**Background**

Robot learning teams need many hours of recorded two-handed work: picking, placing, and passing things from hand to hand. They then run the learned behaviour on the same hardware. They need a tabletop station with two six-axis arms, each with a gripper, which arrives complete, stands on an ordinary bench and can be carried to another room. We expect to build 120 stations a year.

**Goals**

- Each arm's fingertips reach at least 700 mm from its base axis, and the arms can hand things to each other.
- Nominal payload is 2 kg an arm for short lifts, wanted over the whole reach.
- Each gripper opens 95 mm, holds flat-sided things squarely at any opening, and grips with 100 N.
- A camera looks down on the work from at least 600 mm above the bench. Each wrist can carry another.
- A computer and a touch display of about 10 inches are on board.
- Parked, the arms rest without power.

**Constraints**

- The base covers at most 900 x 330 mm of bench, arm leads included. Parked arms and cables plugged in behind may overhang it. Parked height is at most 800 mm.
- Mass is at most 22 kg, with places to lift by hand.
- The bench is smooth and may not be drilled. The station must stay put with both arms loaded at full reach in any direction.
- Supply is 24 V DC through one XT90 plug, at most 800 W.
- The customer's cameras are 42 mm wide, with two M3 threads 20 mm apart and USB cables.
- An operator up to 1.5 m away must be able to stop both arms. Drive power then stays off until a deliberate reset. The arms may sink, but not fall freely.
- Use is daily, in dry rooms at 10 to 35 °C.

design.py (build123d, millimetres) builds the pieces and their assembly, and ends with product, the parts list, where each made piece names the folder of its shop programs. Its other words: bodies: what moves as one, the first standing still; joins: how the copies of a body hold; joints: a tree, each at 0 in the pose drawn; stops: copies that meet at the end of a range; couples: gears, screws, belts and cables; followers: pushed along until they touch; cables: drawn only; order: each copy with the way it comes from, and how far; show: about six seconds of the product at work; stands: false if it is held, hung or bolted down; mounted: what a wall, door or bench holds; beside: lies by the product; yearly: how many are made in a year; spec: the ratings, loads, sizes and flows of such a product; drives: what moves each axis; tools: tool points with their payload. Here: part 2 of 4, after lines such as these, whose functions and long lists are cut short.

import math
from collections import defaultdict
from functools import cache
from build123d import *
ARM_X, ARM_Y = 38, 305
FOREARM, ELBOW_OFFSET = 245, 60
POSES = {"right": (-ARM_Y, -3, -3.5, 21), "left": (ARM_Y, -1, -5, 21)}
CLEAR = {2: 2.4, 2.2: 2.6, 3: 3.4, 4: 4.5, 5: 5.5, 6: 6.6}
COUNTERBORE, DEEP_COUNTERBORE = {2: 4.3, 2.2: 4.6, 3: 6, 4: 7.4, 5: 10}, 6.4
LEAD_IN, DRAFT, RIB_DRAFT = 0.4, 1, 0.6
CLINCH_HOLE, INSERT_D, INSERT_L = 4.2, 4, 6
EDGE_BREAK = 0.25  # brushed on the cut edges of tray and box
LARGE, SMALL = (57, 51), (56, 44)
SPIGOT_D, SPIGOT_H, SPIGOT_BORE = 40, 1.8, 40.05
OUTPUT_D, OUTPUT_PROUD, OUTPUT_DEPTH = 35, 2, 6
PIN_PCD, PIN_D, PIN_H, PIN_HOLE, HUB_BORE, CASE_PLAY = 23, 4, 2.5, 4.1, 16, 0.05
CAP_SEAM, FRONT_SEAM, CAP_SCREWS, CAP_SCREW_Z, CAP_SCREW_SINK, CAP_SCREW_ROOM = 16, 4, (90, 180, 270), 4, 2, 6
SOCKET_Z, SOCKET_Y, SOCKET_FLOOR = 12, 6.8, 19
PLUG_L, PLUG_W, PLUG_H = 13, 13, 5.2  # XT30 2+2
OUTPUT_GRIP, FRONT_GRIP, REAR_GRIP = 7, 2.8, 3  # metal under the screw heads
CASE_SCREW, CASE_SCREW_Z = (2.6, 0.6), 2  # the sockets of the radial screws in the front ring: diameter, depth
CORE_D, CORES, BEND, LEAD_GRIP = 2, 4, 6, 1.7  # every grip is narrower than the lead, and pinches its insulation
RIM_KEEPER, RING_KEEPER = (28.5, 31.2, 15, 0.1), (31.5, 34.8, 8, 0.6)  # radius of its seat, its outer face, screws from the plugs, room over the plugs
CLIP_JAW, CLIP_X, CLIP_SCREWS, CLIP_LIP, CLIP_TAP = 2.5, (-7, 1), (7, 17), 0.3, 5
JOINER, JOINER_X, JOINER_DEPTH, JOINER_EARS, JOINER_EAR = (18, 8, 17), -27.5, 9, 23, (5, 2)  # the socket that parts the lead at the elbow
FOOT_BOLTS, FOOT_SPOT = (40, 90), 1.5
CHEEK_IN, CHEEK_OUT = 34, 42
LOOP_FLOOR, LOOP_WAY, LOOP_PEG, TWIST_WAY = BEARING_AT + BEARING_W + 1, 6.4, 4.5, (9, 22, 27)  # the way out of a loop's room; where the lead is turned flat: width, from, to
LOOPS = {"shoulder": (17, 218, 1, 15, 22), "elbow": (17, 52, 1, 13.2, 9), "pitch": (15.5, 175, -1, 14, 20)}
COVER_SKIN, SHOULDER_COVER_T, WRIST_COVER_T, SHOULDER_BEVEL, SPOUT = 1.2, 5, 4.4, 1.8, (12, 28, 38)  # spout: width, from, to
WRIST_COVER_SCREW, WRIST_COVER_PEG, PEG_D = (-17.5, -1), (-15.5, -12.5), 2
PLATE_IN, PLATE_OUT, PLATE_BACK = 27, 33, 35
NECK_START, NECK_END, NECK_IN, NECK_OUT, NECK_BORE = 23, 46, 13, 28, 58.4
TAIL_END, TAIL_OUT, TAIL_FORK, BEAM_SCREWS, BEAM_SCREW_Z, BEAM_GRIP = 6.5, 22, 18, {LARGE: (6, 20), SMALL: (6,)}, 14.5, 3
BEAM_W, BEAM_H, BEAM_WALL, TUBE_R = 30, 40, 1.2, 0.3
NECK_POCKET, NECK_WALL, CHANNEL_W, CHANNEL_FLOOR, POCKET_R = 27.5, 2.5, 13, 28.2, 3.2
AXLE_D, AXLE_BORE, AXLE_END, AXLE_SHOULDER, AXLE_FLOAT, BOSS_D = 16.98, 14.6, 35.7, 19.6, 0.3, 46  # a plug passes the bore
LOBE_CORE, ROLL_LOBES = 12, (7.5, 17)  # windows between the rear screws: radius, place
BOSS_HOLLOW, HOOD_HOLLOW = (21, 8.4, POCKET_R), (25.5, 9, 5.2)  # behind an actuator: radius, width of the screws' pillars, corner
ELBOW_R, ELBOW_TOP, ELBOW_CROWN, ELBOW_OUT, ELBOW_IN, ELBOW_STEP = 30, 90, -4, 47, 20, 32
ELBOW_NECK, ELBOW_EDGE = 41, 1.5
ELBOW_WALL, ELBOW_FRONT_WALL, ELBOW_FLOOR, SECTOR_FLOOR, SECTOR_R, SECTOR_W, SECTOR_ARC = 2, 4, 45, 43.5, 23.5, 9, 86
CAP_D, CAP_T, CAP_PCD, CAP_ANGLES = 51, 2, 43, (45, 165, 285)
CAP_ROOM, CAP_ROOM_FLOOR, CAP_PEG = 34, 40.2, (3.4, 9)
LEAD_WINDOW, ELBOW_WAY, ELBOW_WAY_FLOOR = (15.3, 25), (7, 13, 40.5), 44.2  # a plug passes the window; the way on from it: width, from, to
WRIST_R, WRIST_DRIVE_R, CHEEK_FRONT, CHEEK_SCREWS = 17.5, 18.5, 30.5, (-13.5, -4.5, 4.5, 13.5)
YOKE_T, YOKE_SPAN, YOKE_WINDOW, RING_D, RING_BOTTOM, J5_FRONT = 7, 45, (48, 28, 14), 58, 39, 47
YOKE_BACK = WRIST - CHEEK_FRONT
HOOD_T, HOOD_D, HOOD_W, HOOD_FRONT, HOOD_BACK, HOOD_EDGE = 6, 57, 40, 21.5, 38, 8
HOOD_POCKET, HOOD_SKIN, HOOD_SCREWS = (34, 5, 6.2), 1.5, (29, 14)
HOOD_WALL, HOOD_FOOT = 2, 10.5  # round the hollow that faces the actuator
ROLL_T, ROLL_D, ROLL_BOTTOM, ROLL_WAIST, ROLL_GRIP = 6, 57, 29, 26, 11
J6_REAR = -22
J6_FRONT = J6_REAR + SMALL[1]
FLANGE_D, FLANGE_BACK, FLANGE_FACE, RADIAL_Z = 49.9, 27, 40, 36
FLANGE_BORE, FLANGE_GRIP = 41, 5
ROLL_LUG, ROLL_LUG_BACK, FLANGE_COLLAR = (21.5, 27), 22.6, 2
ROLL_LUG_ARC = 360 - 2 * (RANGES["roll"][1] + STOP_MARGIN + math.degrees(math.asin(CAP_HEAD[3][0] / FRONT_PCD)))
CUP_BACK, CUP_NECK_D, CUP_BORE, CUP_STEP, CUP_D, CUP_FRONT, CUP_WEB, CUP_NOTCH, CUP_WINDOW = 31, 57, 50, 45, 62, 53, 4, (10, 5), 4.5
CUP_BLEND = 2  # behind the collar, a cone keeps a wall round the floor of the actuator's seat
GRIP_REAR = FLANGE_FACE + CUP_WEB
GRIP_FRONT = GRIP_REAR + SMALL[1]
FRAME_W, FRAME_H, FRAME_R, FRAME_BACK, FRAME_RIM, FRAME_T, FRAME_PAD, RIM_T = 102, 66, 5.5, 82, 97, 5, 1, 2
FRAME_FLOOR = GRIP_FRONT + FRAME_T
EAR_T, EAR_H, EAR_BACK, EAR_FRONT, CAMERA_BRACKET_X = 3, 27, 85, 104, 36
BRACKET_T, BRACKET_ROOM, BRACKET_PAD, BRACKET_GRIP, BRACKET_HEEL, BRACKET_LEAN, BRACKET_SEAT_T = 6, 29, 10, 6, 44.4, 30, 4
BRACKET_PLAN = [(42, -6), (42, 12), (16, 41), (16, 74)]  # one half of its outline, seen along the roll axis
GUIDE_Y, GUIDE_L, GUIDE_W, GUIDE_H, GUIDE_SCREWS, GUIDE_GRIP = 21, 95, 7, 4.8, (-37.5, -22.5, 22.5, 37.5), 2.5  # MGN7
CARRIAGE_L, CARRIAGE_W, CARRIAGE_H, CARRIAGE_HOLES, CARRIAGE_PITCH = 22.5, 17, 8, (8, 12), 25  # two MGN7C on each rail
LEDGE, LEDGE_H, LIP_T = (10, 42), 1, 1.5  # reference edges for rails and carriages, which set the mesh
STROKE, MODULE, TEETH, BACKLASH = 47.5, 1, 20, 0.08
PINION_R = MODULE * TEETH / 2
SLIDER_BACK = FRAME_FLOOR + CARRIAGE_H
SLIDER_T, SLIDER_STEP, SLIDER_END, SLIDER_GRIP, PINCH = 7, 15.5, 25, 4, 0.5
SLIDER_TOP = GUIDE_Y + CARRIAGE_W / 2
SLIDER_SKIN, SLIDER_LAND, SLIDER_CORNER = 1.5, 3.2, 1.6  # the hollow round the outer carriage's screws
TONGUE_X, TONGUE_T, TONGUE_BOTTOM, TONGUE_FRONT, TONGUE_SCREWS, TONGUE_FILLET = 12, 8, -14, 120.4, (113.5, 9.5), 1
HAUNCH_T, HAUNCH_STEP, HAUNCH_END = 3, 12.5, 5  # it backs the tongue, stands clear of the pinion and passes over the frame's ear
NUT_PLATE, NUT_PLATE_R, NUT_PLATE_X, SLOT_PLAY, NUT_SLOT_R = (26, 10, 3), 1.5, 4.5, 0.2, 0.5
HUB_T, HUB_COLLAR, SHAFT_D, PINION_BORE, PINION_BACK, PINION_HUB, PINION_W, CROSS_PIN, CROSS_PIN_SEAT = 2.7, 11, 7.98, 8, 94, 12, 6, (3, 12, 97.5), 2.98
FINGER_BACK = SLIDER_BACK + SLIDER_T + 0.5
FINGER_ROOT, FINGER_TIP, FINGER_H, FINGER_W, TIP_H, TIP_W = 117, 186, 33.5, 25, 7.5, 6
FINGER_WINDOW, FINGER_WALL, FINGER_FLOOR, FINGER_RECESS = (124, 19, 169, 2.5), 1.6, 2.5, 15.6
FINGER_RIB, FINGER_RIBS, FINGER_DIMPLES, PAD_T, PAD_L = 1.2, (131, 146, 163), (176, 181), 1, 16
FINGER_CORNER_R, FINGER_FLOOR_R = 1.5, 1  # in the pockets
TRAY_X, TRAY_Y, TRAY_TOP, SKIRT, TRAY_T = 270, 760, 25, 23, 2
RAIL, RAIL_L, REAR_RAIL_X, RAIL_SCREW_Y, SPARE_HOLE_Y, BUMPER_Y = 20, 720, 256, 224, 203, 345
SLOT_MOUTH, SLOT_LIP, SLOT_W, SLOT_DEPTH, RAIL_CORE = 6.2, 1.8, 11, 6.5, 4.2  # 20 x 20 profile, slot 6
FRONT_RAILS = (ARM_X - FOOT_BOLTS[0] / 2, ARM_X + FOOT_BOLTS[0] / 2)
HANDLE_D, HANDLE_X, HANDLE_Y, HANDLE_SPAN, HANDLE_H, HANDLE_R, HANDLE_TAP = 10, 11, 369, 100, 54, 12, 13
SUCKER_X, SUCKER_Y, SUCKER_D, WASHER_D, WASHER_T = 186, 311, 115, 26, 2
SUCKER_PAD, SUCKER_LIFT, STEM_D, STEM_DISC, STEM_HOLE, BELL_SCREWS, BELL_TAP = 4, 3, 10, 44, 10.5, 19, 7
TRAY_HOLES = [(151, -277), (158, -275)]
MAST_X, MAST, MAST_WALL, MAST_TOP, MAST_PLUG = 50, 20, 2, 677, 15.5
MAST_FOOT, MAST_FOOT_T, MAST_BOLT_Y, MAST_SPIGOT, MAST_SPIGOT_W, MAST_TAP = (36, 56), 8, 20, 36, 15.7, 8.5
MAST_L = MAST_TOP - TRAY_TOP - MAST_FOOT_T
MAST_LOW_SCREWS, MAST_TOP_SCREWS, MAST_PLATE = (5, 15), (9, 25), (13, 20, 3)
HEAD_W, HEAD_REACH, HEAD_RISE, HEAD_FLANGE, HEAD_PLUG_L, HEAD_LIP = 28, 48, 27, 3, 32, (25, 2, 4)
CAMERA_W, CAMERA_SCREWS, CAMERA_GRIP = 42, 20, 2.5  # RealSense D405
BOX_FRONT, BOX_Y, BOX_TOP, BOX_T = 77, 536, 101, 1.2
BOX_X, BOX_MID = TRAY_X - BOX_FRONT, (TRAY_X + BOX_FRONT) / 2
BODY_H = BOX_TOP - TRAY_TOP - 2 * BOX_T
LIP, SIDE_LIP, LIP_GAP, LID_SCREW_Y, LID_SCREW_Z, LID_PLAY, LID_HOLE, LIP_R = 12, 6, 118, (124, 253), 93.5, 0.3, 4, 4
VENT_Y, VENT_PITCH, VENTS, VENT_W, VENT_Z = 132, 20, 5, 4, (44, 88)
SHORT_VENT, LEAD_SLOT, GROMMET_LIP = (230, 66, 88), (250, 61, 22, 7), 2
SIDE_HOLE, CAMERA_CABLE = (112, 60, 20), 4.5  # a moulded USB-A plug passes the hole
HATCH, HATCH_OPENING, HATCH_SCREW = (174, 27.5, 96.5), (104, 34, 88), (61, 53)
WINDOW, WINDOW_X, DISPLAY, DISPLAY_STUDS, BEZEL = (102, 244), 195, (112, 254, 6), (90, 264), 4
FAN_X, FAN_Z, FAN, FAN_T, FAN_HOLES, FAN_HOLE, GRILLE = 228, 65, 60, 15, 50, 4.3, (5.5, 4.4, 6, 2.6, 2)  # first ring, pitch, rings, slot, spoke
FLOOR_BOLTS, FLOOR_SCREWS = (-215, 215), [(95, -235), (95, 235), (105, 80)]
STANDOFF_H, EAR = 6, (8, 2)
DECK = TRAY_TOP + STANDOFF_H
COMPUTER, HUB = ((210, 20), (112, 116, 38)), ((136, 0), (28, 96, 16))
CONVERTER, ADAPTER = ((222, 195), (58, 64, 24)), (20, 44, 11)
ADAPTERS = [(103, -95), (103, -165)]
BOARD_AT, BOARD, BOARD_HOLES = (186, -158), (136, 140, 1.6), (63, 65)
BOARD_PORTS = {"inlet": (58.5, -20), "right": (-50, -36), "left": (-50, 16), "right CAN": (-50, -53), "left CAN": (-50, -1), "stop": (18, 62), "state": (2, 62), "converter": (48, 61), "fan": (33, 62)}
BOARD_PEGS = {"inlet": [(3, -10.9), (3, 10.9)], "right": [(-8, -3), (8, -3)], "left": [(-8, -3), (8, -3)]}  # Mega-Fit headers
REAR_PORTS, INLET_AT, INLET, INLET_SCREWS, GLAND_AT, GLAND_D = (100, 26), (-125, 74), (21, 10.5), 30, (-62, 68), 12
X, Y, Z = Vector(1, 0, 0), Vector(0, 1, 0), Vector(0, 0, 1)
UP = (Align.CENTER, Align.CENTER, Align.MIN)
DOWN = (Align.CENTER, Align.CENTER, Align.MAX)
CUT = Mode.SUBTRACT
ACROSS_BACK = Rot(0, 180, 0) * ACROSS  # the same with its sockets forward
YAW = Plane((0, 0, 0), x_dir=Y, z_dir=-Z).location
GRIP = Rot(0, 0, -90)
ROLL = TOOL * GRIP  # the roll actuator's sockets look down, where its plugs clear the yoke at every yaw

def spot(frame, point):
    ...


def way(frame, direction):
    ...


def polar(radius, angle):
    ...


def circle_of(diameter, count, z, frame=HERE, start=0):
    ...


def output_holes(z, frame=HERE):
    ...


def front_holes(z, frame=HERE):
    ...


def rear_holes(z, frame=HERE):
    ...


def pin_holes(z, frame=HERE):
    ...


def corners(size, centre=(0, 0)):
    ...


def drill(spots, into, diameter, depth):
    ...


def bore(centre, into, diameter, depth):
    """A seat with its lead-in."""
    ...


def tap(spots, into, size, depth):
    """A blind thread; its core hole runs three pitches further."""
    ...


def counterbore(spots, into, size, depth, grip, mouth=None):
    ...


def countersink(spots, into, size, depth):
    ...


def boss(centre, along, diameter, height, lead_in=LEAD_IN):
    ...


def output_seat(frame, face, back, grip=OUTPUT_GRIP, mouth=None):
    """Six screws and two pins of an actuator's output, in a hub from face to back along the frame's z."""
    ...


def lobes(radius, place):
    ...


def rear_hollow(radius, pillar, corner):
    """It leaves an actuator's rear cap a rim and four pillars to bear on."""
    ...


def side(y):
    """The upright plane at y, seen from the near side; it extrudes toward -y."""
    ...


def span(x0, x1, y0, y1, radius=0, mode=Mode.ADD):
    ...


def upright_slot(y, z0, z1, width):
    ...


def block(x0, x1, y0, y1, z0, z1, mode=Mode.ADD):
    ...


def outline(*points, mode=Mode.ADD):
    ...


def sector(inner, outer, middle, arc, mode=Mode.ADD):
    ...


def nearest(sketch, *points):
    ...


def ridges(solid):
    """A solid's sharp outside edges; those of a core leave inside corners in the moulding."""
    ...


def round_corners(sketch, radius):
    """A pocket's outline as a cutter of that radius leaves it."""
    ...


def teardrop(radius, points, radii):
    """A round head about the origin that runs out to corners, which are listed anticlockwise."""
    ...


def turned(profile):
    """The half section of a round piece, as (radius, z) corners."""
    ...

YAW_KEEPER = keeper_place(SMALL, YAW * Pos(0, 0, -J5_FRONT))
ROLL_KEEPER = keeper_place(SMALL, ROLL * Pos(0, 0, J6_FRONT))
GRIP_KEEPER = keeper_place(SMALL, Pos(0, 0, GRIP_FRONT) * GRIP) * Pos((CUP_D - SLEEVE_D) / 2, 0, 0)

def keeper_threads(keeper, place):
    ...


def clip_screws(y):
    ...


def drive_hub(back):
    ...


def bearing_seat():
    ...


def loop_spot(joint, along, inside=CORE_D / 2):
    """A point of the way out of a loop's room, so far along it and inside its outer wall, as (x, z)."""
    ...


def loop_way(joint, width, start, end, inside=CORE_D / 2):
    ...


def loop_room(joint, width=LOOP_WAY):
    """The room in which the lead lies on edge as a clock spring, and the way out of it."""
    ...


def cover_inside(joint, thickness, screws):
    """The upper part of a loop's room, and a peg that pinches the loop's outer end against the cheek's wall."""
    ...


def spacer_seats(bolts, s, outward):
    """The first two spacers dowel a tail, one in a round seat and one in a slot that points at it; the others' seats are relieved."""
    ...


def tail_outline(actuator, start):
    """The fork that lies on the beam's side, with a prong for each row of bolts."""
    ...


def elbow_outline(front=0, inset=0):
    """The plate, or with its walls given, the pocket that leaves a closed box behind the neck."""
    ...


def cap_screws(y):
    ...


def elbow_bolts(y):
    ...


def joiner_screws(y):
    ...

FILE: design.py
def elbow_plate(s):
    low, high = ELBOW_OFFSET - BEAM_H / 2, ELBOW_OFFSET + BEAM_H / 2
    with BuildPart() as part:
        extrude(side(s * ELBOW_IN) * elbow_outline(), amount=s * (ELBOW_IN - ELBOW_OUT))
        fillet(part.faces().sort_by(Axis.Y)[-1 if s > 0 else 0].edges(), ELBOW_EDGE)
        block(-ELBOW_TOP, ELBOW_TOP, 0, s * CHEEK_IN, -ELBOW_TOP, ELBOW_STEP, CUT)
        extrude(side(s * ELBOW_IN) * elbow_outline(ELBOW_FRONT_WALL, ELBOW_WALL), amount=s * (ELBOW_IN - ELBOW_FLOOR), mode=CUT)
        with BuildSketch(side(s * CHEEK_IN)):
            for angle in CAP_ANGLES:
                SlotArc(Edge.make_circle(SECTOR_R, start_angle=angle + 60 - SECTOR_ARC / 2, end_angle=angle + 60 + SECTOR_ARC / 2), SECTOR_W)
        extrude(amount=s * (CHEEK_IN - SECTOR_FLOOR), mode=CUT)
        block(-ELBOW_NECK, ELBOW_FRONT_WALL - ELBOW_R, s * NECK_IN, s * NECK_OUT, low, high)
        with BuildSketch(side(s * BEAM_W / 2)):
            with Locations((0, ELBOW_OFFSET)):
                add(tail_outline(LARGE, ELBOW_NECK), rotation=180)
        extrude(amount=s * (BEAM_W / 2 - TAIL_OUT))
        spacer_seats(elbow_bolts(s * BEAM_W / 2), s, Y)
        with BuildSketch(side(s * NECK_IN)):
            span(NECK_WALL - ELBOW_NECK, -ELBOW_R, ELBOW_OFFSET - NECK_POCKET / 2, ELBOW_OFFSET + NECK_POCKET / 2, POCKET_R)
        extrude(amount=s * (NECK_IN - NECK_OUT), mode=CUT)
        drill([(0, s * ELBOW_OUT, 0)], Y * -s, CAP_D + 0.5, CAP_T)
        tap(cap_screws(s * (ELBOW_OUT - CAP_T)), Y * -s, 2, 5)
    return part.part


@cache
def make_elbow_drive_plate():
    with BuildPart() as part:
        add(elbow_plate(1))
        boss((0, CHEEK_IN, 0), -Y, OUTPUT_D, CHEEK_IN - PLATE_IN - OUTPUT_PROUD)
        drill([(0, ELBOW_OUT, 0)], -Y, CAP_ROOM, ELBOW_OUT - CAP_ROOM_FLOOR)
        output_seat(ACROSS_BACK, PLATE_IN + OUTPUT_PROUD, CAP_ROOM_FLOOR)
        tap(joiner_screws(NECK_IN), Y, 2, CLIP_TAP)
        drill(elbow_bolts(TAIL_OUT), -Y, 4, TAIL_OUT - BEAM_W / 2)
    return part.part


@cache
def make_elbow_idle_plate():
    with BuildPart() as part:
        add(elbow_plate(-1))
        bearing_seat()
        extrude(side(-LOOP_FLOOR) * loop_room("elbow"), amount=ELBOW_OUT - LOOP_FLOOR, mode=CUT)
        with BuildSketch(side(-ELBOW_IN)):  # the lead's way: a window under the cap, and a slot on into the pocket
            span(-AXLE_BORE / 2, AXLE_BORE / 2, *LEAD_WINDOW, POCKET_R)
        extrude(amount=ELBOW_OUT - ELBOW_IN, mode=CUT)
        with BuildSketch(side(-ELBOW_IN)):
            loop_way("elbow", *ELBOW_WAY)
        extrude(amount=ELBOW_WAY_FLOOR - ELBOW_IN, mode=CUT)
        counterbore(elbow_bolts(-TAIL_OUT), Y, 4, TAIL_OUT - BEAM_W / 2, BEAM_GRIP)
    return part.part


@cache
def make_elbow_cap():
    with BuildPart() as part:
        Cylinder(CAP_D / 2, CAP_T, align=DOWN)
        chamfer(part.edges().filter_by(GeomType.CIRCLE).sort_by(Axis.Z)[-1], 0.5)
        countersink(circle_of(CAP_PCD, 3, 0, start=CAP_ANGLES[0]), -Z, 2, CAP_T)
    return part.part


@cache
def make_elbow_loop_cap():
    """Two pegs stand in the plate's window, and pinch the loop's outer end between them."""
    with BuildPart() as part:
        add(make_elbow_cap())
        for s in (-1, 1):
            boss((*loop_spot("elbow", LOOPS["elbow"][3], (CORE_D + s * (LEAD_GRIP + CAP_PEG[0])) / 2), -CAP_T), -Z, *CAP_PEG, 0.8)
    return part.part


# ---- Wrist
def wrist_outline(radius=WRIST_R, front=CHEEK_FRONT, corner=0):
    return teardrop(radius, [(-front, radius), (-front, -radius)], (corner, corner))


def cheek_screws(x, s):
    return [(x, s * (CHEEK_IN + CHEEK_OUT) / 2, z) for z in CHEEK_SCREWS]


@cache
def make_wrist_drive_cheek():
    with BuildPart() as part:
        extrude(side(CHEEK_IN) * wrist_outline(WRIST_DRIVE_R), amount=CHEEK_IN - CHEEK_OUT)
        drive_hub(CHEEK_OUT)
        tap(cheek_screws(-CHEEK_FRONT, 1), X, 3, 6)
    return part.part


@cache
def make_wrist_idle_cheek():
    with BuildPart() as part:
        extrude(side(-CHEEK_IN) * wrist_outline(), amount=CHEEK_OUT - CHEEK_IN)
        bearing_seat()
        extrude(side(-LOOP_FLOOR) * loop_room("pitch"), amount=CHEEK_OUT - LOOP_FLOOR, mode=CUT)
        tap(cheek_screws(-CHEEK_FRONT, -1), X, 3, 6)
        drill([(WRIST_COVER_SCREW[0], -CHEEK_OUT, WRIST_COVER_SCREW[1])], Y, 2, CHEEK_OUT - CHEEK_IN)
        drill([(WRIST_COVER_PEG[0], -CHEEK_OUT, WRIST_COVER_PEG[1])], Y, PEG_D + 0.3, 3)
    return part.part


@cache
def make_wrist_cover():
    front = CHEEK_FRONT - 0.3
    with BuildPart() as part:
        with BuildSketch(side(-CHEEK_OUT)) as outer:
            add(wrist_outline(WRIST_R, front, 2))
            span(-2 * front, -20.5, -2 * front, -3, 2, CUT)
            fillet(nearest(outer, (-front, -3), (-20.5, -WRIST_R)), 2)
        extrude(amount=WRIST_COVER_T)
        fillet(part.faces().sort_by(Axis.Y)[0].edges(), COVER_SKIN)
        cover_inside("pitch", WRIST_COVER_T, [WRIST_COVER_SCREW])
        boss((WRIST_COVER_PEG[0], -CHEEK_OUT, WRIST_COVER_PEG[1]), Y, PEG_D, 2, 0.3)
    return part.part


def hood_screws(z):
    return [(HOOD_SCREWS[0], s * HOOD_SCREWS[1], z) for s in (-1, 1)]


@cache
def make_wrist_yoke():
    front, half = YOKE_BACK - YOKE_T, HOOD_W / 2
    with BuildPart() as part:
        with BuildSketch(Plane.YZ.offset(front)) as legs:
            right = [(YOKE_SPAN, -WRIST_R), (YOKE_SPAN, WRIST_R), (half + 11, WRIST_R + 4), (half, RING_BOTTOM - 4), (half, J5_FRONT)]
            outline(*right, *[(-y, z) for y, z in right[::-1]])
            fillet(nearest(legs, *[(s * y, z) for y, z in right[2:4] for s in (-1, 1)]), 8)
            fillet(nearest(legs, *[(s * y, z) for y, z in right[:2] for s in (-1, 1)]), 2)
            span(-YOKE_WINDOW[0] / 2, YOKE_WINDOW[0] / 2, -J5_FRONT, YOKE_WINDOW[1], YOKE_WINDOW[2], CUT)
        extrude(amount=YOKE_T)
        with BuildSketch(Plane.XY.offset(RING_BOTTOM)) as ring:
            Circle(RING_D / 2)
            span(0, YOKE_BACK, -half, half)
            fillet(nearest(ring, (half, half), (half, -half)), 8)
        extrude(amount=J5_FRONT - RING_BOTTOM)
        bore((0, 0, J5_FRONT), -Z, SPIGOT_BORE, J5_FRONT - RING_BOTTOM)
        counterbore(front_holes(-RING_BOTTOM, YAW), Z, 3, J5_FRONT - RING_BOTTOM, FRONT_GRIP, DEEP_COUNTERBORE)
        counterbore(hood_screws(RING_BOTTOM), Z, 3, J5_FRONT - RING_BOTTOM, FRONT_GRIP, DEEP_COUNTERBORE)
        drill(cheek_screws(front, 1) + cheek_screws(front, -1), X, CLEAR[3], YOKE_T)
    return part.part


@cache
def make_wrist_hood():
    rear, half = J5_FRONT + SMALL[1], HOOD_W / 2
    with BuildPart() as part:
        with BuildSketch(Plane.XY.offset(rear)) as top:
            Circle(HOOD_D / 2)
            span(0, HOOD_BACK, -half, half)
            fillet(nearest(top, (half, half), (half, -half)), 5.5)
        extrude(amount=HOOD_T)
        with BuildSketch(Plane.XY.offset(J5_FRONT)):
            span(HOOD_FRONT + 1.5, HOOD_BACK, -half, half)
            Circle(HOOD_D / 2, mode=CUT)
        extrude(amount=SMALL[1])
        fillet(part.faces().sort_by(Axis.Z)[-1].edges().sort_by(Axis.X)[-1], HOOD_EDGE)
        with BuildSketch(Plane.XY.offset(J5_FRONT)):
            span(HOOD_BACK - HOOD_POCKET[1], 2 * HOOD_BACK, -HOOD_POCKET[0] / 2, HOOD_POCKET[0] / 2, HOOD_POCKET[2])
        extrude(amount=SMALL[1] - 3, mode=CUT)
        extrude(Plane.XY.offset(rear) * rear_hollow(*HOOD_HOLLOW), amount=HOOD_T - HOOD_SKIN, mode=CUT)
        with BuildSketch(Plane.YZ):
            span(HOOD_WALL - half, half - HOOD_WALL, J5_FRONT + HOOD_FOOT, rear - HOOD_WALL, HOOD_POCKET[2])
        extrude(amount=HOOD_BACK - HOOD_POCKET[1] - HOOD_SKIN, mode=CUT)
        countersink(rear_holes(-rear - HOOD_T, YAW), -Z, 3, HOOD_T)
        tap(hood_screws(J5_FRONT), Z, 3, 6.5)
        keeper_threads(RIM_KEEPER, YAW_KEEPER)
    return part.part


@cache
def make_roll_bracket():
    top, face, half = ROLL_BOTTOM + ROLL_T, J5_FRONT - OUTPUT_PROUD, OUTPUT_D / 2
    with BuildPart() as part:
        extrude(Plane.YZ.offset(-J6_REAR) * teardrop(ROLL_D / 2, [(half, ROLL_WAIST), (half, top), (-half, top), (-half, ROLL_WAIST)], (8, 0, 0, 8)), amount=ROLL_T)
        with BuildSketch(Plane.XY.offset(ROLL_BOTTOM)):
            Circle(half)
            span(0, ROLL_T - J6_REAR, -half, half)
        extrude(amount=ROLL_T)
        boss((0, 0, top), Z, OUTPUT_D, face - top)
        output_seat(YAW, -face, -ROLL_BOTTOM, ROLL_GRIP, DEEP_COUNTERBORE)
        countersink(rear_holes(J6_REAR - ROLL_T, ROLL), -X, 3, ROLL_T)
        with BuildSketch(Plane.YZ.offset(-J6_REAR)):
            lobes(*ROLL_LOBES)
        extrude(amount=ROLL_T, mode=CUT)
        keeper_threads(RIM_KEEPER, ROLL_KEEPER)
        tap(clip_screws(half), -Y, 2, CLIP_TAP)
    return part.part


# ---- Gripper
def radial_screws(radius):
    return [(Vector(*polar(radius, a), RADIAL_Z), -Vector(*polar(1, a), 0)) for a in range(0, 360, 90)]


def flange_profile():
    """The turned blank, from whose back the hub and the stop's lug are milled."""
    seat, r, inner, collar = J6_FRONT + OUTPUT_PROUD + FLANGE_GRIP, FLANGE_D / 2, FLANGE_BORE / 2, FLANGE_BACK + FLANGE_COLLAR
    outside = [(ROLL_LUG[1], ROLL_LUG_BACK), (ROLL_LUG[1], collar), (r, collar), (r, FLANGE_FACE - 0.8), (r - 0.8, FLANGE_FACE)]
    inside = [(HUB_BORE / 2, ROLL_LUG_BACK), (HUB_BORE / 2, seat), (inner, seat), (inner, FLANGE_FACE - LEAD_IN), (inner + LEAD_IN, FLANGE_FACE)]
    return outside, inside


@cache
def flange_blank():
    outside, inside = flange_profile()
    face = J6_FRONT + OUTPUT_PROUD
    with BuildPart() as part:
        revolve(turned(outside + inside[::-1]), Axis.Z)
        with BuildSketch(Plane.XY.offset(ROLL_LUG_BACK)):  # the lug meets a screw's head on the roll actuator beyond either end of the range
            Circle(FLANGE_D)
            sector(ROLL_LUG[0], FLANGE_D, 270, ROLL_LUG_ARC, CUT)
        extrude(amount=FLANGE_BACK - ROLL_LUG_BACK, mode=CUT)
        boss((0, 0, FLANGE_BACK), -Z, OUTPUT_D, FLANGE_BACK - face)
        drill([(0, 0, face)], Z, HUB_BORE, FLANGE_GRIP)
        drill(output_holes(face), Z, CLEAR[3], FLANGE_GRIP)
        drill(pin_holes(face), Z, PIN_HOLE, FLANGE_GRIP)
    return part.part


@cache
def make_tool_flange():
    with BuildPart() as part:
        add(flange_blank())
        for at, into in radial_screws(FLANGE_D / 2):
            drill([at], into, 3, 8)
    return part.part


def cap_windows():
    """Where the screws of the gripper actuator's rear cap show through the cup."""
    return [(spot(GRIP, (*polar(CUP_D / 2, a), GRIP_REAR + CAP_SCREW_Z)), way(GRIP, (*polar(-1, a), 0))) for a in CAP_SCREWS]


def cup_profile():
    neck, r, back, front = CUP_NECK_D / 2, CUP_D / 2, CUP_BORE / 2, (SMALL[0] + CASE_PLAY) / 2
    outside = [(neck - LEAD_IN, CUP_BACK), (neck, CUP_BACK + LEAD_IN), (neck, CUP_STEP - CUP_BLEND), (r, CUP_STEP + 0.8), (r, CUP_FRONT - 0.8), (r - 0.8, CUP_FRONT)]
    inside = [(back + LEAD_IN, CUP_BACK), (back, CUP_BACK + LEAD_IN), (back, FLANGE_FACE), (12.5, FLANGE_FACE), (12.5, GRIP_REAR), (front, GRIP_REAR), (front, CUP_FRONT - LEAD_IN), (front + LEAD_IN, CUP_FRONT)]
    return outside, inside


@cache
def make_gripper_cup():
    outside, inside = cup_profile()
    with BuildPart() as part:
        revolve(turned(outside + inside[::-1]), Axis.Z)
        with BuildSketch(Plane.XY.offset(CUP_BACK)):
            with PolarLocations(CUP_NECK_D / 2, 4, 45):
                Rectangle(CUP_NOTCH[0] + 2, CUP_NOTCH[0])
        extrude(amount=CUP_NOTCH[1], mode=CUT)
        countersink(rear_holes(FLANGE_FACE), Z, 3, CUP_WEB)
        for at, into in radial_screws(CUP_NECK_D / 2):
            countersink([at], into, 3, 5)
        for at, into in cap_windows():
            drill([at], into, CUP_WINDOW, 5)
        keeper_threads(RING_KEEPER, GRIP_KEEPER)
    return part.part


def bracket_screws(z):
    return [(s * CAMERA_BRACKET_X, 0, z) for s in (-1, 1)]


def guide_screws(z):
    return [(x, s * GUIDE_Y, z) for s in (-1, 1) for x in GUIDE_SCREWS]

@cache
def make_gripper_frame():
    with BuildPart() as part:
        with BuildSketch(Plane.XY.offset(FRAME_BACK)):
            RectangleRounded(FRAME_W, FRAME_H, FRAME_R)
        extrude(amount=FRAME_RIM - FRAME_BACK)
        for s in (-1, 1):  # ears that end the opening stroke
            block(s * FRAME_W / 2, s * (FRAME_W / 2 + EAR_T), -EAR_H / 2, EAR_H / 2, EAR_BACK, EAR_FRONT)
        for z0, z1 in ((FRAME_BACK, GRIP_FRONT + FRAME_PAD), (FRAME_FLOOR, FRAME_RIM)):
            with BuildSketch(Plane.XY.offset(z0)):
                RectangleRounded(FRAME_W - 2 * RIM_T, FRAME_H - 2 * RIM_T, FRAME_R - RIM_T)
            extrude(amount=z1 - z0, mode=CUT)
        boss((0, 0, GRIP_FRONT), Z, SMALL[0] - 1.5, FRAME_PAD, 0)
        for i, j in corners((2, 2)):
            block(i * LEDGE[0], i * LEDGE[1], j * (GUIDE_Y + GUIDE_W / 2), j * (FRAME_H / 2 - RIM_T), FRAME_FLOOR, FRAME_FLOOR + LEDGE_H)
        bore((0, 0, GRIP_FRONT), Z, SPIGOT_BORE, FRAME_T)
        countersink(front_holes(FRAME_FLOOR, GRIP), -Z, 3, FRAME_T)
        drill(guide_screws(FRAME_FLOOR), -Z, 2, FRAME_T)
        drill(bracket_screws(FRAME_FLOOR), -Z, 3, FRAME_T)  # for the wrist camera's bracket
    return part.part


@cache
def make_camera_bracket():
    """Screwed to the frame from behind, it straddles the actuator and leans a camera toward the fingertips."""
    front, seat, (up, ahead) = FRAME_BACK - 0.5, GRIP_FRONT + FRAME_PAD, polar(1, BRACKET_LEAN)
    back, slope, normal = front - BRACKET_T, Vector(0, up, ahead), Vector(0, -ahead, up)
    heel = Vector(0, BRACKET_HEEL, front)
    tip, under = heel + slope * 40, heel - normal * BRACKET_SEAT_T
    root, end, low = under - slope * ((under.Z - back) / ahead), tip - normal * BRACKET_SEAT_T, 2 * BRACKET_PLAN[0][1]
    with BuildPart() as part:
        with BuildSketch(Plane.YZ):
            outline((low, back), *[(p.Y, p.Z) for p in (root, end, tip, heel)], (low, front))
        extrude(amount=FRAME_W / 2, both=True)
        with BuildSketch() as plan:
            outline(*BRACKET_PLAN, *[(-x, y) for x, y in BRACKET_PLAN[::-1]])
            fillet(plan.vertices(), 4)
            with Locations((0, -BRACKET_ROOM)):
                SlotCenterToCenter(2 * BRACKET_ROOM, 2 * BRACKET_ROOM, rotation=90, mode=CUT)
        extrude(amount=2 * FRAME_BACK, mode=Mode.INTERSECT)
        for at in bracket_screws(front):
            boss(at, Z, BRACKET_PAD, seat - front, 0)
        counterbore(bracket_screws(back), Z, 3, seat - back, BRACKET_GRIP)
        camera = heel + slope * 24
        counterbore([camera + X * (s * CAMERA_SCREWS / 2) - normal * 20 for s in (-1, 1)], normal, 3, 20, CAMERA_GRIP)
    return part.part


def hub_profile():
    face, r, top = GRIP_FRONT + OUTPUT_PROUD, SHAFT_D / 2, SLIDER_BACK + PINION_W
    return [(OUTPUT_D / 2, face), (OUTPUT_D / 2, face + HUB_T), (HUB_COLLAR / 2, face + HUB_T), (HUB_COLLAR / 2, PINION_BACK - 0.3), (r, PINION_BACK - 0.3), (r, top - LEAD_IN), (r - LEAD_IN, top)]


@cache
def make_pinion_hub():
    profile = hub_profile()
    with BuildPart() as part:
        revolve(turned([(0, profile[0][1]), *profile, (0, profile[-1][1])]), Axis.Z)
        countersink(output_holes(profile[1][1]), -Z, 3, HUB_T)
        drill(pin_holes(profile[1][1]), -Z, PIN_HOLE, HUB_T)
        drill([(-SHAFT_D, 0, CROSS_PIN[2])], X, CROSS_PIN_SEAT, 2 * SHAFT_D)
    return part.part


def pinion_teeth():
    base, tip, root = PINION_R * math.cos(math.radians(20)), PINION_R + MODULE, PINION_R - 1.25 * MODULE

    def involute(r):
        angle = math.acos(min(base / r, 1))
        return math.degrees(math.tan(angle) - angle)

    def half(r):
        return 90 / TEETH - math.degrees(BACKLASH / 2 / PINION_R) + involute(PINION_R) - involute(r)

    radii = [base + (tip - base) * k / 4 for k in range(5)]
    with BuildSketch() as sketch:
        with BuildLine():
            for k in range(TEETH):
                mid, step = 90 + 360 * k / TEETH, 360 / TEETH
                for s in (-1, 1):
                    Line(polar(root, mid + s * half(base)), polar(base, mid + s * half(base)))
                    Spline(*[polar(r, mid + s * half(r)) for r in radii])
                ThreePointArc(*[polar(tip, mid + s * half(tip)) for s in (-1, 0, 1)])
                ThreePointArc(polar(root, mid + half(base)), polar(root, mid + step / 2), polar(root, mid + step - half(base)))
        make_face()
    return sketch.sketch


@cache
def make_pinion():
    with BuildPart() as part:
        extrude(Plane.XY.offset(SLIDER_BACK) * pinion_teeth(), amount=PINION_W)
        boss((0, 0, SLIDER_BACK), -Z, PINION_HUB, SLIDER_BACK - PINION_BACK)
        bore((0, 0, PINION_BACK), Z, PINION_BORE, SLIDER_BACK + PINION_W - PINION_BACK)
        drill([(-PINION_HUB, 0, CROSS_PIN[2])], X, CROSS_PIN_SEAT, 2 * PINION_HUB)
    return part.part


CARRIAGES = [((s * CARRIAGE_PITCH - STROKE) / 2, GUIDE_Y) for s in (-1, 1)]


def carriage_screws(z):
    return [(*c, z) for centre in CARRIAGES for c in corners(CARRIAGE_HOLES, centre)]


def finger_screws(x):
    return [(x, s * TONGUE_SCREWS[1], TONGUE_SCREWS[0]) for s in (-1, 1)]


RACK_GAPS = [-k * math.pi * MODULE for k in range(-1, 17)]


@cache
def slider_blank():
    start, end, tips, front = PINCH - FRAME_W / 2, FRAME_W / 2 - STROKE, PINION_R - MODULE, SLIDER_BACK + SLIDER_T
    with BuildPart() as part:
        with BuildSketch(Plane.XY.offset(SLIDER_BACK)) as bar:
            outline((start, tips), (end, tips), (end, SLIDER_STEP), (SLIDER_END, SLIDER_STEP), (SLIDER_END, SLIDER_TOP), (start, SLIDER_TOP))
            fillet(nearest(bar, (end, SLIDER_STEP), (SLIDER_END, SLIDER_TOP)), 1.6)
        extrude(amount=SLIDER_T)
        toe, heel = TONGUE_X - TONGUE_FILLET, TONGUE_X + TONGUE_T + TONGUE_FILLET
        with BuildSketch(Plane.XY.offset(front - HAUNCH_T)) as haunch:
            outline((0, tips), (end, tips), (end, HAUNCH_STEP), (toe, HAUNCH_STEP), (toe, HAUNCH_END), (heel, HAUNCH_END), (heel, SLIDER_STEP), (SLIDER_END, SLIDER_STEP), (SLIDER_END, GUIDE_Y), (0, GUIDE_Y))
            fillet(nearest(haunch, (end, HAUNCH_STEP)), SLIDER_CORNER)
            fillet(nearest(haunch, (toe, HAUNCH_STEP), (heel, SLIDER_STEP)), POCKET_R)
        extrude(amount=HAUNCH_T)
        block(start, end, SLIDER_TOP, SLIDER_TOP + LIP_T, SLIDER_BACK - LIP_T, front)
        block(TONGUE_X, TONGUE_X + TONGUE_T, TONGUE_BOTTOM, SLIDER_TOP, FINGER_BACK, TONGUE_FRONT)
        with BuildSketch(side(SLIDER_TOP)):  # the neck, with a fillet at each side of its root
            span(toe, heel, front, front + TONGUE_FILLET)
            with Locations(*[(x, front + TONGUE_FILLET) for x in (toe, heel)]):
                Circle(TONGUE_FILLET, mode=CUT)
        extrude(amount=SLIDER_TOP - HAUNCH_END)
        (outer, _), (inner, _), (pitch, rows) = *CARRIAGES, CARRIAGE_HOLES
        with BuildSketch(mode=Mode.PRIVATE) as hollow:  # toward the tongue, where the bar is bent most, it stays solid
            span(start + SLIDER_SKIN, inner - pitch / 2 - SLIDER_LAND, GUIDE_Y - rows / 2 - 1, GUIDE_Y + rows / 2 + 1)
            with Locations(*[(outer, GUIDE_Y + s * rows / 2) for s in (-1, 1)]):
                SlotCenterToCenter(pitch, 2 * SLIDER_LAND, mode=CUT)
        extrude(Plane.XY.offset(SLIDER_BACK) * round_corners(hollow.sketch, SLIDER_CORNER), amount=SLIDER_T - SLIDER_SKIN, mode=CUT)
        counterbore(carriage_screws(front), -Z, 2, SLIDER_T, SLIDER_GRIP)
        drill(finger_screws(TONGUE_X), X, CLEAR[3], TONGUE_T)
    return part.part


@cache
def make_rack_slider():
    slope, half = math.tan(math.radians(20)), math.pi * MODULE / 4 + BACKLASH / 2
    gap = [(s * (half - y * slope), PINION_R + y) for s, y in ((-1, -1.5 * MODULE), (1, -1.5 * MODULE), (1, 1.25 * MODULE), (-1, 1.25 * MODULE))]
    with BuildPart() as part:
        add(slider_blank())
        with BuildSketch(Plane.XY.offset(SLIDER_BACK)):
            with Locations(*[(x, 0) for x in RACK_GAPS]):
                outline(*gap)
        extrude(amount=SLIDER_T, mode=CUT)
    return part.part


def finger_outline(inset=0):
    """Seen along the stroke, as (y, z)."""
    half = [(FINGER_H - inset, FINGER_BACK + inset), (FINGER_H - inset, FINGER_ROOT - inset / 5), (TIP_H - 0.7 * inset, FINGER_TIP - inset)]
    with BuildSketch() as sketch:
        outline(*half, *[(-y, z) for y, z in half[::-1]])
        fillet(sketch.vertices(), 3 - inset)
    return sketch.sketch


def finger_window(grow=0):
    back, high, front, low = FINGER_WINDOW
    with BuildSketch() as sketch:
        outline((high + 1.4 * grow, back - grow), (low + 0.7 * grow, front + grow), (-low - 0.7 * grow, front + grow), (-high - 1.4 * grow, back - grow))
        fillet(sketch.vertices(), 2 + grow)
    return sketch.sketch


@cache
def finger_pockets():
    """The hollows between a finger's walls and ribs, round the shelf on which the tongue lies."""
    inset = FINGER_WALL + (FINGER_W - PAD_T) * math.tan(math.radians(DRAFT))
    with BuildPart() as part:
        with BuildSketch(mode=Mode.PRIVATE) as mouths:
            add(finger_outline(inset))
            add(finger_window(inset), mode=CUT)
            with Locations(*[(0, z) for z in FINGER_RIBS]):
                Rectangle(2 * FINGER_H, FINGER_RIB, mode=CUT)
            for s in (-1, 1):
                span(s * FINGER_RECESS, s * (FINGER_RECESS + FINGER_WALL), FINGER_BACK, FINGER_WINDOW[0], mode=CUT)
        extrude(Plane.YZ.offset(FINGER_W) * round_corners(mouths.sketch, FINGER_CORNER_R), amount=FINGER_W - PAD_T - FINGER_FLOOR, dir=-X, taper=RIB_DRAFT)
        block(PAD_T, TONGUE_X, -FINGER_RECESS - 1, FINGER_RECESS + 1, FINGER_BACK, FINGER_WINDOW[0], CUT)
        fillet([e for floor in part.faces().filter_by(Axis.X) if floor.center().X < FINGER_W - 1 for e in floor.edges()], FINGER_FLOOR_R)
        for x, y, z in finger_screws(NUT_PLATE_X + NUT_PLATE[2]):
            boss((x, y, z), X, CLEAR[3], TONGUE_T, 0)
        for z in FINGER_DIMPLES:
            boss((PAD_T + FINGER_FLOOR, 0, z), -X, 3.5, 0.6, 0)
    return part.part


def finger_slots(start=FINGER_BACK):
    """One for the slider's tongue and one for the nut plate; the screws clamp the shelf between them."""
    wide, end = NUT_PLATE[0] / 2 + NUT_SLOT_R, TONGUE_SCREWS[0] + NUT_PLATE[1] / 2 + NUT_SLOT_R
    mouth_wide = wide + (end - start) * math.tan(math.radians(DRAFT))
    with BuildPart() as part:
        with BuildSketch(Plane.YZ.offset(PAD_T + FINGER_FLOOR)) as plan:
            outline((-wide, end), (wide, end), (mouth_wide, start), (-mouth_wide, start))
            fillet(plan.vertices().group_by(Axis.Y)[-1], NUT_PLATE_R + NUT_SLOT_R)
        extrude(amount=NUT_PLATE_X + NUT_PLATE[2] - PAD_T - FINGER_FLOOR)
        fillet([e for e in ridges(part.part) if e.center().Z > start + 1], NUT_SLOT_R)
        block(TONGUE_X, TONGUE_X + TONGUE_T + SLOT_PLAY, TONGUE_BOTTOM - SLOT_PLAY, SLIDER_TOP + SLOT_PLAY, start, TONGUE_FRONT + SLOT_PLAY)
        with BuildSketch(side(SLIDER_TOP + SLOT_PLAY)):  # the lead-in, which also clears the neck's fillets
            outline(*[(x + s * u, FINGER_BACK + v) for s, x in ((-1, TONGUE_X), (1, TONGUE_X + TONGUE_T + SLOT_PLAY)) for u, v in ((0, 0.6), (0.6, 0), (0.6, start - FINGER_BACK - 1))[::-s]])
        extrude(amount=SLIDER_TOP - TONGUE_BOTTOM + 2 * SLOT_PLAY)
    return part.part


@cache
def make_finger():
    with BuildPart() as part:
        extrude(Plane.YZ.offset(PAD_T) * finger_outline(), amount=FINGER_W - PAD_T, taper=DRAFT)
        with BuildSketch(Plane.XZ):
            outline((FINGER_W, FINGER_ROOT), (2 * FINGER_W, FINGER_ROOT), (2 * FINGER_W, FINGER_TIP), (TIP_W, FINGER_TIP))
        extrude(amount=FINGER_H, both=True, mode=CUT)
        extrude(Plane.YZ.offset(FINGER_W) * finger_window(0.4), amount=-FINGER_W, taper=DRAFT, mode=CUT)
        add(finger_pockets(), mode=CUT)
        add(finger_slots(), mode=CUT)
    return part.part


@cache
def make_nut_plate():
    with BuildPart() as part:
        with BuildSketch():
            RectangleRounded(*NUT_PLATE[:2], NUT_PLATE_R)
        extrude(amount=NUT_PLATE[2])
        drill([(y, 0, 0) for _, y, _ in finger_screws(0)], Z, 3, NUT_PLATE[2])
    return part.part


@cache
def make_finger_pad():
    with BuildPart() as part:
        with BuildSketch():
            add(finger_outline(0.5))
            span(-FINGER_H, FINGER_H, 0, FINGER_TIP - PAD_L, mode=CUT)
        extrude(amount=PAD_T)
    return part.part


# ---- Tray, handles, mast
def flange(plane, edge, height, thickness, start, end, brushed, lip_end=None):
    """A wall folded up from a floor whose underside is z = 0, with an inside radius of one thickness.
    plane: looks along the fold; edge: the wall's outer face; start, end: its stretch along the plane's normal;
    brushed: the break on its cut edges; lip_end: the end whose corner is rounded."""
    s, r = math.copysign(1, edge), 2 * thickness
    with BuildPart() as part:
        with BuildSketch(plane.offset(start)):
            with Locations((edge - s * r, r)):
                Circle(r)
                Circle(thickness, mode=CUT)
            span(edge - s * r, edge, 0, r, mode=Mode.INTERSECT)
            span(edge - s * thickness, edge, r, height)
        extrude(amount=end - start)
        if lip_end:
            fillet(part.edges().sort_by_distance(plane.from_local_coords((edge - s * thickness / 2, height, lip_end)))[0], LIP_R)
        if brushed:
            chamfer([e for e in ridges(part.part) if abs(e.length - thickness) > 0.01 and s * plane.to_local_coords(e @ 0.5).X > abs(edge) - r + 0.01], brushed)
    return part.part


def pan(size_x, size_y, thickness, long_height, end_height, brushed, front_gap=0):
    """A floor with four walls and open corner seams, about its centre."""
    x, y = size_x / 2 - 2 * thickness, size_y / 2 - 2 * thickness
    with BuildPart() as part:
        Box(2 * x, 2 * y, thickness, align=UP)
        if front_gap and brushed:
            with Locations(*[Location((-x, 0, z), (0, 45, 0)) for z in (0, thickness)]):
                Box(brushed * math.sqrt(2), 2 * front_gap, brushed * math.sqrt(2), mode=CUT)
        for s in (-1, 1):
            add(flange(Plane.YZ, s * size_y / 2, end_height, thickness, -x, x, brushed))
        add(flange(Plane.XZ, size_x / 2, long_height, thickness, -y, y, brushed))
        for start, end in [(-y, -front_gap), (front_gap, y)] if front_gap else [(-y, y)]:
            add(flange(Plane.XZ, -size_x / 2, long_height, thickness, start, end, brushed, math.copysign(front_gap, start)))
    return part.part


def brush_windows(part, brushed):
    """The rims of slots and windows; the holes for screws and clinched parts stay square."""
    if brushed:
        chamfer([e for face in part.faces().filter_by(GeomType.PLANE) for rim in face.inner_wires() if len(rim.edges()) > 1 for e in rim.edges()], brushed)


ARM_BOLTS = {arm: corners(FOOT_BOLTS, (ARM_X, pose[0])) for arm, pose in POSES.items()}
RAIL_SCREWS = [(x, s * RAIL_SCREW_Y) for x in FRONT_RAILS for s in (-1, 1)]
MAST_BOLTS = [(FRONT_RAILS[1], s * MAST_BOLT_Y) for s in (-1, 1)]
BOX_BOLTS = [(REAR_RAIL_X, y) for y in FLOOR_BOLTS]
RAIL_BOLTS = ARM_BOLTS["right"] + ARM_BOLTS["left"] + RAIL_SCREWS + MAST_BOLTS + BOX_BOLTS
HANDLE_LEGS = [(HANDLE_X + x, s * HANDLE_Y) for s in (-1, 1) for x in (0, HANDLE_SPAN)]
SUCKERS = [(SUCKER_X, s * SUCKER_Y) for s in (-1, 1)]


def level(points, z):
    return [(x, y, z) for x, y in points]


def bell_screws(x, y, z):
    """They lie under the thrust washer"""
    return [(x + s * BELL_SCREWS / 2, y, z) for s in (-1, 1)]


@cache
def make_tray(brushed=EDGE_BREAK):
    with BuildPart() as part:
        with Locations(Location((TRAY_X / 2, 0, TRAY_TOP), (180, 0, 0))):
            add(pan(TRAY_X, TRAY_Y, TRAY_T, SKIRT, SKIRT, brushed))
        drill(level(RAIL_BOLTS + HANDLE_LEGS + [(FRONT_RAILS[0], s * SPARE_HOLE_Y) for s in (-1, 1)], TRAY_TOP), -Z, CLEAR[5], TRAY_T)
        drill(level(SUCKERS, TRAY_TOP), -Z, STEM_HOLE, TRAY_T)
        drill(level(TRAY_HOLES, TRAY_TOP), -Z, CLEAR[3], TRAY_T)
        countersink([at for centre in SUCKERS for at in bell_screws(*centre, TRAY_TOP)], -Z, 3, TRAY_T)
        drill(level(FLOOR_SCREWS, TRAY_TOP), -Z, CLINCH_HOLE, TRAY_T)
    return part.part


def rail_outline():
    top, mouth, wide = RAIL / 2, SLOT_MOUTH / 2, SLOT_W / 2
    slot = [(mouth, top), (mouth, top - SLOT_LIP), (wide, top - SLOT_LIP), (wide, wide + 1.1), (top - SLOT_DEPTH - 1.1, top - SLOT_DEPTH)]
    face = [(top - 0.8, top), *slot, *[(-u, v) for u, v in slot[::-1]], (0.8 - top, top)]
    return [(u * c - v * s, u * s + v * c) for c, s in ((1, 0), (0, 1), (-1, 0), (0, -1)) for u, v in face]


@cache
def make_slotted_rail():
    with BuildPart() as part:
        with BuildSketch(Plane.XZ):
            outline(*rail_outline())
            Circle(RAIL_CORE / 2, mode=CUT)
        extrude(amount=RAIL_L / 2, both=True)
    return part.part


@cache
def make_handle():
    with BuildPart() as part:
        with BuildLine(Plane.XZ) as path:
            FilletPolyline((0, 0), (0, HANDLE_H), (HANDLE_SPAN, HANDLE_H), (HANDLE_SPAN, 0), radius=HANDLE_R)
        with BuildSketch():
            Circle(HANDLE_D / 2)
        sweep(path=path.line)
        tap([(0, 0, 0), (HANDLE_SPAN, 0, 0)], Z, 5, HANDLE_TAP)
    return part.part


@cache
def make_mast():
    with BuildPart() as part:
        with BuildSketch():
            RectangleRounded(MAST, MAST, TUBE_R)
            Rectangle(MAST - 2 * MAST_WALL, MAST - 2 * MAST_WALL, mode=CUT)
        extrude(amount=MAST_L)
        drill([(-MAST / 2, 0, z) for z in MAST_LOW_SCREWS], X, CLEAR[3], MAST_WALL)
        drill([(0, -MAST / 2, MAST_L - z) for z in MAST_TOP_SCREWS], Y, CLEAR[3], MAST_WALL)
    return part.part


@cache
def make_mast_foot():
    with BuildPart() as part:
        with BuildSketch():
            with Locations(((MAST_FOOT[0] - MAST) / 2 - 2, 0)):
                RectangleRounded(*MAST_FOOT, 3)
        extrude(amount=MAST_FOOT_T)
        with BuildSketch(Plane.XY.offset(MAST_FOOT_T)):
            RectangleRounded(MAST_SPIGOT_W, MAST_SPIGOT_W, 1.5)
        extrude(amount=MAST_SPIGOT)
        chamfer(part.faces().sort_by(Axis.Z)[-1].edges(), 0.8)
        drill([(x - MAST_X, y, 0) for x, y in MAST_BOLTS], Z, CLEAR[5], MAST_FOOT_T)
        tap([(-MAST_SPIGOT_W / 2, 0, MAST_FOOT_T + z) for z in MAST_LOW_SCREWS], X, 3, MAST_TAP)
    return part.part


@cache
def make_mast_plate():
    with BuildPart() as part:
        with BuildSketch():
            span(0, MAST_PLATE[1], -MAST_PLATE[0] / 2, MAST_PLATE[0] / 2, 1)
        extrude(amount=MAST_PLATE[2])
        countersink([(x, 0, MAST_PLATE[2]) for x in MAST_LOW_SCREWS], -Z, 3, MAST_PLATE[2])
    return part.part


@cache
def make_mast_head():
    back, heel, tip = MAST / 2 - 1, -MAST / 2 - 4, (-HEAD_REACH, HEAD_RISE - 2.5)
    slope = Vector(tip[0] - heel, 0, tip[1] - HEAD_FLANGE).normalized()
    normal = Vector(-slope.Z, 0, slope.X)
    seat = Vector(heel, 0, HEAD_FLANGE) + slope * 26
    with BuildPart() as part:
        with BuildSketch(Plane.XZ):
            with BuildLine():
                Polyline((-HEAD_REACH, HEAD_RISE), tip, (heel, HEAD_FLANGE), (heel, 0), (back, 0), (back, HEAD_FLANGE))
                ThreePointArc((back, HEAD_FLANGE), (-20, HEAD_RISE - 10), (-HEAD_REACH, HEAD_RISE))
            make_face()
        extrude(amount=HEAD_W / 2, both=True)
        block(-HEAD_REACH, 3 - MAST / 2, -HEAD_W, -MAST / 2 - 1, 0, 2 * HEAD_FLANGE, CUT)
        with Locations(Plane(seat + Y * (HEAD_W - HEAD_LIP[1]) / 2, x_dir=slope, z_dir=normal).location):  # the lip that clocks the camera
            Box(*HEAD_LIP, align=UP)
        drill([seat + slope * (HEAD_LIP[0] / 2 - 2.2) + normal * 1.6], Y, 2.4, HEAD_W)
        with BuildSketch():
            RectangleRounded(MAST_PLUG, MAST_PLUG, 1.5)
        extrude(amount=-HEAD_PLUG_L)
        chamfer(part.faces().sort_by(Axis.Z)[0].edges(), 1)
        drill([(0, -MAST_PLUG / 2, -z) for z in MAST_TOP_SCREWS], Y, INSERT_D, INSERT_L + 2)
        camera = seat - slope * 2 + Y * (HEAD_W / 2 - HEAD_LIP[1] - CAMERA_W / 2 - 0.2)  # its side lies along the lip
        counterbore([camera + slope * (s * CAMERA_SCREWS / 2) - normal * 20 for s in (-1, 1)], normal, 3, 20, CAMERA_GRIP)
    return part.part


# ---- Electronics box
def ears(unit, count=2):
    """Where a bought unit's ears lie on its standoffs."""
    (x, y), size = unit
    return [(x + dx, y + s * (size[1] + EAR[0]) / 2) for s in (-1, 1) for dx in ((0,) if count == 2 else (-size[0] / 3, size[0] / 3))]


UNIT_EARS = ears(COMPUTER, 4) + ears(HUB) + ears(CONVERTER) + [e for at in ADAPTERS for e in ears((at, ADAPTER))]
BOARD_SCREWS = [(i * BOARD_HOLES[0], j * BOARD_HOLES[1]) for i in (-1, 1) for j in (-1, 0, 1)]
BOARD_POSTS = [(BOARD_AT[0] + x, BOARD_AT[1] + y) for x, y in BOARD_SCREWS]
LID = (BOX_X + 2 * LID_PLAY, BOX_Y + 2 * LID_PLAY)
FRONT_WALL, REAR_WALL, END_WALL = BOX_FRONT + BOX_T, TRAY_X - BOX_T, BOX_Y / 2 - BOX_T


def lid_screws(x):
    return [(x, s * y, LID_SCREW_Z) for s in (-1, 1) for y in LID_SCREW_Y]


def hatch_screws(x):
    return [(x, s * HATCH_SCREW[0], HATCH_SCREW[1]) for s in (-1, 1)]


def fan_screws(y):
    return [(x, y, z) for x, z in corners((FAN_HOLES, FAN_HOLES), (FAN_X, FAN_Z))]


def inlet_screws(x):
    return [(x, INLET_AT[0] + s * INLET_SCREWS / 2, INLET_AT[1]) for s in (-1, 1)]


@cache
def make_box_body(brushed=EDGE_BREAK):
    first, pitch, rings, slot, spoke = GRILLE
    with BuildPart() as part:
        with Locations((BOX_MID, 0, TRAY_TOP)):
            add(pan(BOX_X - 2 * BOX_T, BOX_Y - 2 * BOX_T, BOX_T, BODY_H, BODY_H, brushed))
        with BuildSketch(Plane.YZ.offset(FRONT_WALL)):
            for s in (-1, 1):
                for k in range(VENTS):
                    upright_slot(s * (VENT_Y + k * VENT_PITCH), *VENT_Z, VENT_W)
                upright_slot(s * SHORT_VENT[0], *SHORT_VENT[1:], VENT_W)
                upright_slot(s * LEAD_SLOT[0], LEAD_SLOT[1] - LEAD_SLOT[2] / 2, LEAD_SLOT[1] + LEAD_SLOT[2] / 2, LEAD_SLOT[3])
            span(-HATCH_OPENING[0] / 2, HATCH_OPENING[0] / 2, *HATCH_OPENING[1:], 3)
        extrude(amount=BOX_T, mode=CUT)
        with BuildSketch(Plane.YZ.offset(REAR_WALL)):
            with Locations((COMPUTER[0][1], DECK + COMPUTER[1][2] / 2)):
                RectangleRounded(*REAR_PORTS, 2)
            with Locations(INLET_AT):
                RectangleRounded(INLET[0] + 0.4, INLET[1] + 0.4, 1)
            with Locations(GLAND_AT):
                Circle(GLAND_D / 2 + 0.15)
        extrude(amount=-BOX_T, mode=CUT)
        with BuildSketch(side(-END_WALL)):
            with Locations((FAN_X, FAN_Z)):
                for k in reversed(range(rings)):
                    Circle(first + k * pitch + slot / 2)
                    Circle(first + k * pitch - slot / 2, mode=CUT)
                Rectangle(FAN, spoke, mode=CUT)
                Rectangle(spoke, FAN, mode=CUT)
        extrude(amount=-BOX_T, mode=CUT)
        brush_windows(part, brushed)
        for s in (-1, 1):  # for the wrist cameras' cables
            drill([(SIDE_HOLE[0], s * END_WALL, SIDE_HOLE[1])], Y * -s, SIDE_HOLE[2], BOX_T)
        drill(fan_screws(-END_WALL), Y, CLEAR[3], BOX_T)
        drill(lid_screws(FRONT_WALL) + hatch_screws(FRONT_WALL), X, CLINCH_HOLE, BOX_T)
        drill(lid_screws(REAR_WALL), -X, CLINCH_HOLE, BOX_T)
        drill(inlet_screws(REAR_WALL), -X, CLEAR[3], BOX_T)
        drill(level(UNIT_EARS + BOARD_POSTS, TRAY_TOP), Z, CLINCH_HOLE, BOX_T)
        drill(level(BOX_BOLTS, TRAY_TOP), Z, CLEAR[5], BOX_T)
        drill(level(FLOOR_SCREWS, TRAY_TOP), Z, CLEAR[3], BOX_T)
    return part.part


@cache
def make_box_lid(brushed=EDGE_BREAK):
    with BuildPart() as part:
        with Locations(Location((BOX_MID, 0, BOX_TOP), (180, 0, 0))):
            add(pan(*LID, BOX_T, LIP, SIDE_LIP, brushed, LIP_GAP))
        with BuildSketch(Plane.XY.offset(BOX_TOP)):
            with Locations((WINDOW_X, 0)):
                RectangleRounded(*WINDOW, 1.5)
        extrude(amount=-BOX_T, mode=CUT)
        brush_windows(part, brushed)
        drill(lid_screws(BOX_FRONT - LID_PLAY), X, LID_HOLE, BOX_T)
        drill(lid_screws(TRAY_X + LID_PLAY), -X, LID_HOLE, BOX_T)
        drill(level(corners(DISPLAY_STUDS, (WINDOW_X, 0)), BOX_TOP), -Z, 3, BOX_T)
    return part.part


@cache
def make_front_cover():
    with BuildPart() as part:
        with BuildSketch():
            span(-HATCH[0] / 2, HATCH[0] / 2, *HATCH[1:], 2)
            with Locations((0, HATCH[1])):  # the top camera's cable passes here
                SlotOverall(32, 8, rotation=90, mode=CUT)
            with Locations(*[(y, z) for _, y, z in hatch_screws(0)]):
                Circle(CLEAR[3] / 2, mode=CUT)
        extrude(amount=BOX_T)
    return part.part


@cache
def make_power_board():
    with BuildPart() as part:
        with BuildSketch():
            RectangleRounded(*BOARD[:2], 2)
            with Locations(*BOARD_SCREWS):
                Circle(1.6, mode=CUT)
            with Locations(*[Vector(BOARD_PORTS[title]) + peg for title, pegs in BOARD_PEGS.items() for peg in pegs]):
                Circle(1.5, mode=CUT)
        extrude(amount=BOARD[2])
    return part.part


# ---- Bought parts
def plug_section(plane, tight=0):
    """XT30 2+2, keyed by two cut corners."""
    with BuildSketch(plane) as sketch:
        Rectangle(PLUG_W + tight, PLUG_H + tight)
        chamfer(sketch.vertices().group_by(Axis.X)[-1], 1.2)
    return sketch.sketch


def socket(actuator, s):
    return Location((SOCKET_FLOOR, s * SOCKET_Y, SOCKET_Z - actuator[1]))


def cap_seats(actuator):
    """The radial screws that hold an actuator's rear cap: seat, and the way in."""
    return [(Vector(*polar(actuator[0] / 2 - CAP_SCREW_SINK, a), CAP_SCREW_Z - actuator[1]), Vector(*polar(-1, a), 0)) for a in CAP_SCREWS]


def actuator_case(actuator):
    r, length = actuator[0] / 2, actuator[1]
    seams = [p for z in (CAP_SEAM - length, -FRONT_SEAM) for p in ((r, z - 0.4), (r - 0.4, z), (r, z + 0.4))]
    front = [(r, -0.5), (r - 0.5, 0), (SPIGOT_D / 2, 0), (SPIGOT_D / 2, SPIGOT_H - 0.3), (SPIGOT_D / 2 - 0.3, SPIGOT_H), (OUTPUT_D / 2 + 0.05, SPIGOT_H), (OUTPUT_D / 2 + 0.05, -OUTPUT_DEPTH)]
    with BuildPart() as part:
        revolve(turned([(0, -length), (r - 0.5, -length), (r, 0.5 - length), *seams, *front, (0, -OUTPUT_DEPTH)]), Axis.Z)
        drill(front_holes(0), -Z, 3, 6.5)
        drill(rear_holes(-length), Z, 3, 5.5)
        for s in (-1, 1):
            extrude(plug_section(Plane.YZ).moved(socket(actuator, s)), amount=r, mode=CUT)
        for at, into in cap_seats(actuator):
            drill([at], -into, CAP_SCREW_ROOM, CAP_SCREW_SINK)
            drill([at], into, 3, 5.5)
        if actuator == SMALL:  # the rear cap's windows
            with Locations(*[Location((*polar(r, a), CAP_SEAM - 5.5 - length), (0, 0, a)) for a in (90, 145, 215, 270)]):
                Box(2.4, 5, 5, mode=CUT)
            for a in range(0, 360, 60):
                drill([(*polar(r, a), -CASE_SCREW_Z)], Vector(*polar(-1, a), 0), *CASE_SCREW)
    return part.part


@cache
def make_large_actuator():
    return actuator_case(LARGE)


@cache
def make_small_actuator():
    return actuator_case(SMALL)


@cache
def make_actuator_output():
    with BuildPart() as part:
        boss((0, 0, -OUTPUT_DEPTH), Z, OUTPUT_D, OUTPUT_DEPTH + OUTPUT_PROUD, 0.2)
        drill(output_holes(OUTPUT_PROUD), -Z, 3, 6.5)
        for at in pin_holes(OUTPUT_PROUD):
            boss(at, Z, PIN_D, PIN_H)
    return part.part


@cache
def make_lead_plug():
    with BuildPart() as part:
        extrude(plug_section(Plane.YZ, 0.04), amount=PLUG_L)
    return part.part


JOINER_MOUTH = Location((JOINER[0] / 2 - JOINER_DEPTH, -JOINER[1] / 2, 0), (90, 0, 0))
